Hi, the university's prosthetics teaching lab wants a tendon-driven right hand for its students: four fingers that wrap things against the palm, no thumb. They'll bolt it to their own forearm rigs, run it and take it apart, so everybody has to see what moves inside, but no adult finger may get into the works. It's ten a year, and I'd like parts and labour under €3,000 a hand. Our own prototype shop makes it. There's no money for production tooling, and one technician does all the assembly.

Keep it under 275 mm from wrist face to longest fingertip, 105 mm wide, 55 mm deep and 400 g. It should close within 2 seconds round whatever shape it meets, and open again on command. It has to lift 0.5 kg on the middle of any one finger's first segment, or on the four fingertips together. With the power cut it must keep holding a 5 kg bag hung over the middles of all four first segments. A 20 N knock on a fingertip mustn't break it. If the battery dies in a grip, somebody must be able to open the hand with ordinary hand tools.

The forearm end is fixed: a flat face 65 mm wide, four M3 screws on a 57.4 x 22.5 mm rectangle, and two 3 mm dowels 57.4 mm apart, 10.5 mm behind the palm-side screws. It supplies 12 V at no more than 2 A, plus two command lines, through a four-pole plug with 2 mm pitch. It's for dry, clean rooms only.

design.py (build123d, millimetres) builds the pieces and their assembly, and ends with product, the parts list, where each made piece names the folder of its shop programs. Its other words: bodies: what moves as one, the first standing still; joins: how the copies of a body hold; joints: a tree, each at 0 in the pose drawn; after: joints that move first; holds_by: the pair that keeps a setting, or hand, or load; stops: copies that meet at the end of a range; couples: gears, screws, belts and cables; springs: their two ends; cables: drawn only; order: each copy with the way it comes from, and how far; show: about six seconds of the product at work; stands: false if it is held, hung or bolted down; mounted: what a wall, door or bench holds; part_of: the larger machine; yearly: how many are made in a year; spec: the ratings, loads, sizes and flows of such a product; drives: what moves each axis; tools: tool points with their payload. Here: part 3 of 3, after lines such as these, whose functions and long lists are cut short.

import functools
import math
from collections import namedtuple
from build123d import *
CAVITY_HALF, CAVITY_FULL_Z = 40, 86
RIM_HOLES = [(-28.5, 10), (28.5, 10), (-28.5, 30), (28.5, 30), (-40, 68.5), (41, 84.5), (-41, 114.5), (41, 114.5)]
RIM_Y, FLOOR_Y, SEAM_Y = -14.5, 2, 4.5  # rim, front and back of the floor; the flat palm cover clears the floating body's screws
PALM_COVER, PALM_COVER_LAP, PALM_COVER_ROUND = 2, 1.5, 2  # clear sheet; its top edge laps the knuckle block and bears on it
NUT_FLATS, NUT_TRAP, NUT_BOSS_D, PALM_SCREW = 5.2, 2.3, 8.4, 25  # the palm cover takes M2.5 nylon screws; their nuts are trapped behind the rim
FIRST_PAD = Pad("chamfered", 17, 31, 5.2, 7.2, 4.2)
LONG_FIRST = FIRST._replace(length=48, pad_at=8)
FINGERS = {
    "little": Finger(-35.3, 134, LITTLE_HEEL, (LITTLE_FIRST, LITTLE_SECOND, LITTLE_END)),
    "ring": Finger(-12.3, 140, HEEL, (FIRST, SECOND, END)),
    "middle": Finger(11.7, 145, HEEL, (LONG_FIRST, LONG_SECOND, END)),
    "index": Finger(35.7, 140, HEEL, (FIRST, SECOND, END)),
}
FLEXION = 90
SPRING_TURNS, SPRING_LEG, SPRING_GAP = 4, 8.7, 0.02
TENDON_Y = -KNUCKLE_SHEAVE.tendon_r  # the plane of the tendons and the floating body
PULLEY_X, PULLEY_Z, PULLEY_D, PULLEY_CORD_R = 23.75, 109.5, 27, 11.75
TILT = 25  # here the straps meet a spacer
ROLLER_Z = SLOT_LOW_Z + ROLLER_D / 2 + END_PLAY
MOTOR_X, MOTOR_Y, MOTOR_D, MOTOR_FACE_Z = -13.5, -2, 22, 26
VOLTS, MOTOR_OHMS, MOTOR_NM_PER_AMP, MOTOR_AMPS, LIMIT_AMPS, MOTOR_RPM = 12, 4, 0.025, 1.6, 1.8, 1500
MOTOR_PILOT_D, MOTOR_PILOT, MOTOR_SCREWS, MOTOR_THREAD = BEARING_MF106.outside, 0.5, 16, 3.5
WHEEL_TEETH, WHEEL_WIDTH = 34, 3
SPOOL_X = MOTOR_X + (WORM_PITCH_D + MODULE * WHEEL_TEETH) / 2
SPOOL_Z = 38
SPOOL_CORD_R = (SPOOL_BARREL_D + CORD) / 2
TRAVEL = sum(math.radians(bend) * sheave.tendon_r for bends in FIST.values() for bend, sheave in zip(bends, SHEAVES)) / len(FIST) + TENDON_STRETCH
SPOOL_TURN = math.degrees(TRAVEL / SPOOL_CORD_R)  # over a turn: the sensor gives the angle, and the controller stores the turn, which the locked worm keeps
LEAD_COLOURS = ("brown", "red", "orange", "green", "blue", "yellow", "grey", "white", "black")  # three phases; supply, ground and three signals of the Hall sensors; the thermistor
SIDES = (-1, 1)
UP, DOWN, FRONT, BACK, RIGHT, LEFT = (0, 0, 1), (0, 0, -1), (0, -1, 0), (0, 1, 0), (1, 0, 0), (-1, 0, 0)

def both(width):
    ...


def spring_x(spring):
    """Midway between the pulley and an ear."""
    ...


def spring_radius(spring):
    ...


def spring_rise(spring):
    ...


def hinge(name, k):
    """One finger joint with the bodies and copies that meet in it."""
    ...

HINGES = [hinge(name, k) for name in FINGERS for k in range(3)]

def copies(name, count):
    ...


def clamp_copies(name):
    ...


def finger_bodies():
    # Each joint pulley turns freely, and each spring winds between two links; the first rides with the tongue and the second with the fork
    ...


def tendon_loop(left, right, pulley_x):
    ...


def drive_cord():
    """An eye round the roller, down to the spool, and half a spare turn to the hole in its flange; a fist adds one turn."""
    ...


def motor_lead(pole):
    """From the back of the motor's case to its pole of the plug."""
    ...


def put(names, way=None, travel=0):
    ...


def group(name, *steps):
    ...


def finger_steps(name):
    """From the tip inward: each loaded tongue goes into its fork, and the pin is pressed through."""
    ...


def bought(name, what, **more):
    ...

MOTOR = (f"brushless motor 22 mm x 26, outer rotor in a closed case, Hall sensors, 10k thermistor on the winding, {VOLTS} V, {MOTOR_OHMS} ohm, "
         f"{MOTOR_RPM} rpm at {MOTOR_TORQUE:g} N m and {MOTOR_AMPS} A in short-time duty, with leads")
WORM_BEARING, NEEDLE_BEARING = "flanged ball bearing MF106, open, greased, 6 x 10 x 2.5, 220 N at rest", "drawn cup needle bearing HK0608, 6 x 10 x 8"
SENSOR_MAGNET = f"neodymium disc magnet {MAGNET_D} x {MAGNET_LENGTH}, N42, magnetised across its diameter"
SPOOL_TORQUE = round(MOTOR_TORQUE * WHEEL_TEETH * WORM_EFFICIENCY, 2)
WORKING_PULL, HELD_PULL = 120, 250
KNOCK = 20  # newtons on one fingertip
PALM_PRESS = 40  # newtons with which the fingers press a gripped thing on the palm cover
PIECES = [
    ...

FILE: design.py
    bought("Lid insert", "INSERT M2.5x4"), bought("Lid screw", "ISO7380 M2.5x6"),
    bought("Palm screw", f"nylon pan head screw M2.5 x {PALM_SCREW}, cross recess, DIN 7985", material="PA6", finish="white plastic", grams=0.18,
           threads=[{"male": True, "d": 2.5, "pitch": 0.45, "from": [0, 0, 0], "to": [0, 0, -PALM_SCREW]}]),
    bought("Palm nut", "nylon hexagon nut M2.5, DIN 934", material="PA6", finish="white plastic", grams=0.04,
           threads=[{"male": False, "d": 2.5, "pitch": 0.45, "from": [0, 0, 0], "to": [0, 0, 2]}]),
    bought("Clamp insert", "INSERT M2.5x4"), bought("Clamp washer", "ISO7089 M2.5"), bought("Clamp screw", "ISO7380 M2.5x4"),
    bought("Body spacer", "aluminium round spacer M3 x 5, plain, outside 6", material="aluminium", finish="plain aluminium", grams=0.27),
    bought("Body washer", "ISO7089 M3", finish="stainless steel"), bought("Body screw", "ISO7380 M3x12", finish="stainless steel"), bought("Body nut", "ISO4032 M3", finish="stainless steel"),
    bought("Pulley bearing inner", "BEARING 683"), bought("Pulley bearing outer", "BEARING 683"), bought("Roller washer", "ISO7089 M3"), bought("Roller clip", "DIN6799 2.3"),
    bought("Motor case", MOTOR, material="steel", finish="#2a2a2a paint", grams=45,
           threads=[{"male": False, "d": 2, "pitch": 0.4, "from": [x, 0, 0], "to": [x, 0, -MOTOR_THREAD]} for x in both(MOTOR_SCREWS)]),
    bought("Motor shaft", MOTOR, material="steel", finish="steel", grams=0.65),
    bought("Motor screw", "ISO10642 M2x6"), bought("Set screw", "ISO4026 M2x2", finish="stainless steel"), bought("Plate screw", "ISO4762 M2.5x8"), bought("Plate dowel", "ISO2338 2x6"),
    bought("Block insert", "INSERT M2.5x4"), bought("Block screw", "ISO4762 M2.5x8"),
    bought("Worm bearing inner", WORM_BEARING, material="bearing steel 100Cr6", finish="steel", grams=0.25),
    bought("Worm bearing outer", WORM_BEARING, material="bearing steel 100Cr6", finish="steel", grams=0.55),
    bought("Needle bearing cup", NEEDLE_BEARING, material="case-hardened sheet steel", finish="bright steel", grams=1.16),
    bought("Needle bearing needles", NEEDLE_BEARING, material="bearing steel 100Cr6 needles in a steel cage", finish="bright steel", grams=0.95),
    bought("Spool bearing inner", "BEARING 695"), bought("Spool bearing outer", "BEARING 695"),
    bought("Retainer washer", "ISO7089 M2"), bought("Retainer screw", "ISO7045 M2x4"),
    bought("Spool washer", "ISO7089 M2.5", finish="blackened steel"), bought("Spool screw", "ISO7380 M2.5x10", finish="blackened steel"),
    bought("Shaft clip", "DIN6799 4"), bought("Sensor magnet", SENSOR_MAGNET, material="neodymium N42", finish="nickel", grams=0.05),
    bought("Board insert", "INSERT M2x4"), bought("Board screw", "ISO7045 M2x5"),
    bought("Wrist socket", "JST PH socket S4B-PH-SM4-TB, 4 poles, 2 A", material="PA6", finish="#e8e2d0 plastic", grams=0.5),
    bought("Motor socket", "JST PH socket S9B-PH-SM4-TB, 9 poles, 2 A", material="PA6", finish="#e8e2d0 plastic", grams=1),
    bought("Motor plug", "JST PH plug PHR-9, 9 poles, 2 A", material="PA6", finish="white plastic", grams=0.45),
]
SHELL_INSERTS = copies("Lid insert", 1) + copies("Wrist insert", 4) + copies("Knuckle insert", 3) + copies("Cover insert", 4) + copies("Block insert", 3) + copies("Board insert", 3)

product = {
    "name": "Tendon-driven prosthetic hand",
    "yearly": 10,
    "pieces": {name: entry for piece in PIECES for name, entry in piece.items()},
    "bodies": {
        "palm": ["Palm shell-1"],
        "worm": ["Motor shaft-1", "Worm-1", "Set screw-1", "Worm bearing inner-1"],
        "spool": ["Spool shaft-1", "Worm wheel-1", "Spool-1", "Spool washer-1", "Spool screw-1", "Shaft clip-1", "Magnet holder-1", "Sensor magnet-1", "Spool bearing inner-1", "Needle bearing needles-1"],
        "floating body": ["Front plate-1", "Rear plate-1", "Body pivot-1",
                          *[c for name in ("Body spacer", "Body washer", "Body screw", "Body nut", "Pulley axle", "Axle ring", "Pulley bearing inner") for c in copies(name, 2)]],
        "ring pulley": ["Palm pulley-1", "Pulley bearing outer-1"],
        "index pulley": ["Palm pulley-2", "Pulley bearing outer-2"],
        "roller": ["Roller-1", "Roller washer-1", "Roller clip-1", *copies("Roller strap", 2)],
        **finger_bodies(),
    },
    # Every screw of the drive and of the floating body goes in with medium threadlocker; no join names it
    "joins": [
        # the knurled inserts are melted in
        *[[insert, "Palm shell-1", "press"] for insert in SHELL_INSERTS],
        *[[clamp_copies(name)[0], hinge(name, 2).tongue, "press"] for name in FINGERS],
        *[[h.pin, h.fork, "press"] for h in HINGES],
        *[[h.bush, h.tongue, "press"] for h in HINGES if h.bush],
        *[[h.pad, h.tongue, "glue"] for h in HINGES],
        *[[f"Pulley bearing outer-{n}", f"Palm pulley-{n}", "press"] for n in (1, 2)],
        ["Plate dowel-1", "Bearing block-1", "press"], ["Needle bearing cup-1", "Bearing block-1", "press"],
        ["Cord keeper-1", "Palm shell-1", "glue"], ["Magnet holder-1", "Spool shaft-1", "glue"], ["Sensor magnet-1", "Magnet holder-1", "glue"],
        ["Wrist socket-1", "Driver board-1", "solder"], ["Motor socket-1", "Driver board-1", "solder"], ["Motor plug-1", "Motor socket-1", "press"],
    ],
    "joints": [
        {"name": "grip", "type": "hinge", "on": "palm", "moves": "spool", "at": [SPOOL_X, MOTOR_Y, SPOOL_Z], "axis": BACK, "range": [0, SPOOL_TURN]},
        {"name": "motor", "type": "hinge", "on": "palm", "moves": "worm", "at": [MOTOR_X, MOTOR_Y, MOTOR_FACE_Z], "axis": UP},
        # The body has no guide: it floats between the two tendon loops and the roller, which the drive cord draws straight down.
        {"name": "draw", "type": "slide", "on": "palm", "moves": "roller", "at": [0, TENDON_Y, ROLLER_Z], "axis": DOWN, "range": [0, TRAVEL]},
        # It tilts on its pivot by as much as one pair of fingers lags.
        {"name": "tilt", "type": "hinge", "on": "roller", "moves": "floating body", "at": [0, TENDON_Y, PULLEY_Z], "axis": BACK, "range": [-TILT, TILT],
         "after": {"grip": SPOOL_TURN / 2}, "holds_by": "load"},
        {"name": "ring pulley", "type": "hinge", "on": "floating body", "moves": "ring pulley", "at": [-PULLEY_X, TENDON_Y, PULLEY_Z], "axis": BACK},
        {"name": "index pulley", "type": "hinge", "on": "floating body", "moves": "index pulley", "at": [PULLEY_X, TENDON_Y, PULLEY_Z], "axis": BACK},
        *[{"name": h.name, "type": "hinge", "on": h.parent, "moves": h.child, "at": [h.x, 0, h.z], "axis": RIGHT, "range": [0, FLEXION]} for h in HINGES],
    ],
    "stops": [*[{"joint": h.name, "at": at, "between": [h.tongue, h.fork]} for h in HINGES for at in (0, FLEXION)],
              *[{"joint": "tilt", "at": side * TILT, "between": [spacer, "Roller strap-1"]} for side, spacer in zip(SIDES, copies("Body spacer", 2))]],
    "couples": [
        # The worm turns the wheel and can't be turned by it; the couple is written from the wheel's side
        {"follows": "motor", "drive": "grip", "ratio": -WHEEL_TEETH, "between": ["Worm-1", "Worm wheel-1"]},
        {"follows": "draw", "drive": "grip", "ratio": TRAVEL / SPOOL_TURN, "cable": True},
        # The tendons fix only the sum of each bend times its pulley's radius, and a link that meets an object stops while the
        # others go on. Here all twelve joints close evenly
        *[{"follows": h.name, "drive": "draw", "ratio": h.fist / TRAVEL, "cable": True} for h in HINGES],
    ],
    "drives": [{"joint": "grip", "by": ["Motor case-1", "Motor shaft-1"], "rated": SPOOL_TORQUE, "peak": round(SPOOL_TORQUE * LIMIT_AMPS / MOTOR_AMPS, 2), "speed": round(6 * MOTOR_RPM / WHEEL_TEETH)}],
    "springs": [{"copy": copy, "from": [h.parent, [h.x + side * spring_x(h.spring) - spring_rise(h.spring) / 2, spring_radius(h.spring), h.z - SPRING_LEG]],
                 "to": [h.child, [h.x + side * spring_x(h.spring) + spring_rise(h.spring) / 2, spring_radius(h.spring), h.z + SPRING_LEG]]}
                for h in HINGES for side, copy in zip(SIDES, h.springs)],
    # Tendons and drive cord: braided polyethylene line, 550 and 800 N.
    # 12 V, 1.8 A peak: from the forearm's protected battery and power switch, by the wrist socket and a 1.25 A time-lag fuse, to the three-phase bridge.
    # 5 V, 35 mA: from the board's regulator, to the controller, both comparators, the motor's Hall sensors and the angle sensor that faces the spool's magnet.
    # Motor: bridge of six MOSFETs (12 A), motor socket, plug, three phase leads, five for the Hall sensors and one for the thermistor. The worm is its brake.
    # Current limit: a comparator trips at 1.8 A in the shunt, and ends the controller's pulse.
    # Thermal cut-out: a second one holds the bridge's high side off from 70 C at the winding, without the controller, which reads the thermistor too.
    # The controller ends the stroke by the spool's angle, a grasp 0.2 s after the Hall sensors stop, and any run after 3 s.
    # Open and close signals: from the forearm's muscle sensors, by poles 3 and 4 of the wrist socket, to the controller.
    "cables": [tendon_loop("little", "ring", -PULLEY_X), tendon_loop("middle", "index", PULLEY_X), drive_cord(), *map(motor_lead, range(len(LEAD_COLOURS)))],
    # The tendons are threaded last, with a hook through the windows in the fingers' backs, and set at the clamps with the fingers straight and the body level.
    # The middle and ring fingers go on first and come off last: their pins pass their neighbours' places.
    "order": [
        put("Palm shell-1"), put(copies("Wrist insert", 4), DOWN, 8), put(copies("Knuckle insert", 3), UP, 8), put("Lid insert-1", FRONT, 8),
        put(copies("Cover insert", 4) + copies("Block insert", 3) + copies("Board insert", 3), BACK, 15),
        # a dab of wax keeps each of the palm cover's nuts in its trap until the screw takes it
        put("Palm nut-1", RIGHT, 8), put("Palm nut-2", LEFT, 8),
        group("drive",
              put("Bearing block-1"), put(["Needle bearing cup-1", "Needle bearing needles-1"], FRONT, 12), put("Plate dowel-1", DOWN, 8),
              group("motor", put(["Motor case-1", "Motor shaft-1"]), put("Motor plate-1", UP, 10), put(copies("Motor screw", 2), UP, 10), put(["Worm bearing inner-1", "Worm bearing outer-1"], UP, 10)),
              put("@motor", DOWN, 25), put(copies("Plate screw", 2), DOWN, 12)),
        put("@drive", BACK, 45), put(copies("Block screw", 3), BACK, 12),
        put("Worm-1", UP, 10), put("Set screw-1", FRONT, 15),
        # the throated wheel is laid against the worm from the side, and its shaft comes through it from behind
        put("Worm wheel-1", RIGHT, 10),
        group("shaft", put("Spool shaft-1"), put(["Spool bearing inner-1", "Spool bearing outer-1"], BACK, 8), put("Shaft clip-1", LEFT, 6),
              put("Magnet holder-1", BACK, 4), put("Sensor magnet-1", BACK, 4)),
        put("@shaft", BACK, 35), put("Retainer washer-1", BACK, 4), put("Retainer screw-1", BACK, 8),
        # the drive cord, with its eye on the spool's post, is laid into the keeper's channel as the spool goes in
        put("Cord keeper-1", FRONT, 14), put("Spool-1", FRONT, 10), put("Spool washer-1", FRONT, 4), put("Spool screw-1", FRONT, 12),
        group("floating body",
              put("Rear plate-1"), put(copies("Pulley axle", 2), FRONT, 6),
              *[step for n in (1, 2) for step in (
                  group(f"pulley {n}", put(f"Palm pulley-{n}"), put([f"Pulley bearing inner-{n}", f"Pulley bearing outer-{n}"], FRONT, 6)), put(f"@pulley {n}", FRONT, 10))],
              put(copies("Axle ring", 2), FRONT, 6), put(copies("Body washer", 2), BACK, 4), put(copies("Body screw", 2), BACK, 15), put(copies("Body spacer", 2), FRONT, 12),
              put("Roller strap-2", FRONT, 10), put("Body pivot-1", FRONT, 12), put("Roller strap-1", FRONT, 10),
              put("Front plate-1", FRONT, 8), put(copies("Body nut", 2), FRONT, 6),
              put("Roller-1", FRONT, 14), put("Roller washer-1", BACK, 4), put("Roller clip-1", LEFT, 6)),
        put("@floating body", FRONT, 20),
        put("Knuckle block-1", UP, 10), put(copies("Knuckle screw", 3), UP, 28),
        *[step for name in ("middle", "ring", "index", "little") for step in finger_steps(name)],
        group("board", put("Driver board-1"), put(["Wrist socket-1", "Motor socket-1"], FRONT, 6)),
        put("@board", BACK, 15), put(copies("Board screw", 3), BACK, 8), put("Motor plug-1", DOWN, 20),
        group("back", put("Back cover-1"), put(copies("Palm nut", len(RIM_HOLES))[2:], FRONT, 6)),
        put("@back", BACK, 30), put(copies("Cover screw", 4), BACK, 22),
        put("Palm cover-1", FRONT, 10), put(copies("Palm screw", len(RIM_HOLES)), FRONT, 28),
        put("Release lid-1", FRONT, 10), put("Lid screw-1", FRONT, 12),
    ],
    "show": [{"move": {"grip": SPOOL_TURN / 2}, "seconds": 1.1},
             *[{"move": {"tilt": tilt, "ring pulley": 2 * tilt, "index pulley": 2 * tilt}, "seconds": seconds} for tilt, seconds in ((6, 0.4), (-6, 0.6), (0, 0.4))],
             {"move": {"grip": SPOOL_TURN}, "seconds": 1.1}, {"move": {"grip": SPOOL_TURN}, "seconds": 0.4}, {"move": {"grip": 0}, "seconds": 2}],
    # The payload is lifted by one first phalanx alone, or by the four fingertips together.
    "tools": [{"on": "Long first phalanx-1", "at": [FINGERS["middle"].x, -FIRST_PAD.crown, FINGERS["middle"].z + LONG_FIRST.length / 2], "payload_kg": 0.5}],
    "stands": False,
    "mounted": ["Palm shell-1"],
    "part_of": "forearm prosthesis",
    "spec": {"size": [92, None, 247], "grams": 348, "volts": VOLTS, "watts": round(VOLTS * MOTOR_AMPS),
             "work": [{"drive": "grip", "by": "motor", "out": "draw", "travel": round(TRAVEL), "newtons": WORKING_PULL, "rated": 1000 * SPOOL_TORQUE}],
             "loads": [{"on": "Roller-1", "newtons": HELD_PULL, "way": DOWN}, {"joint": "grip", "newton_metres": round(HELD_PULL * SPOOL_CORD_R / 1000, 2)},
                       {"on": "Palm cover-1", "newtons": PALM_PRESS, "way": BACK, "at": [0, RIM_Y - PALM_COVER, CAVITY_FULL_Z]},
                       *[{"on": hinge(name, 2).tongue, "newtons": KNOCK, "way": way} for name in ("middle", "little") for way in (BACK, LEFT)]]},
}
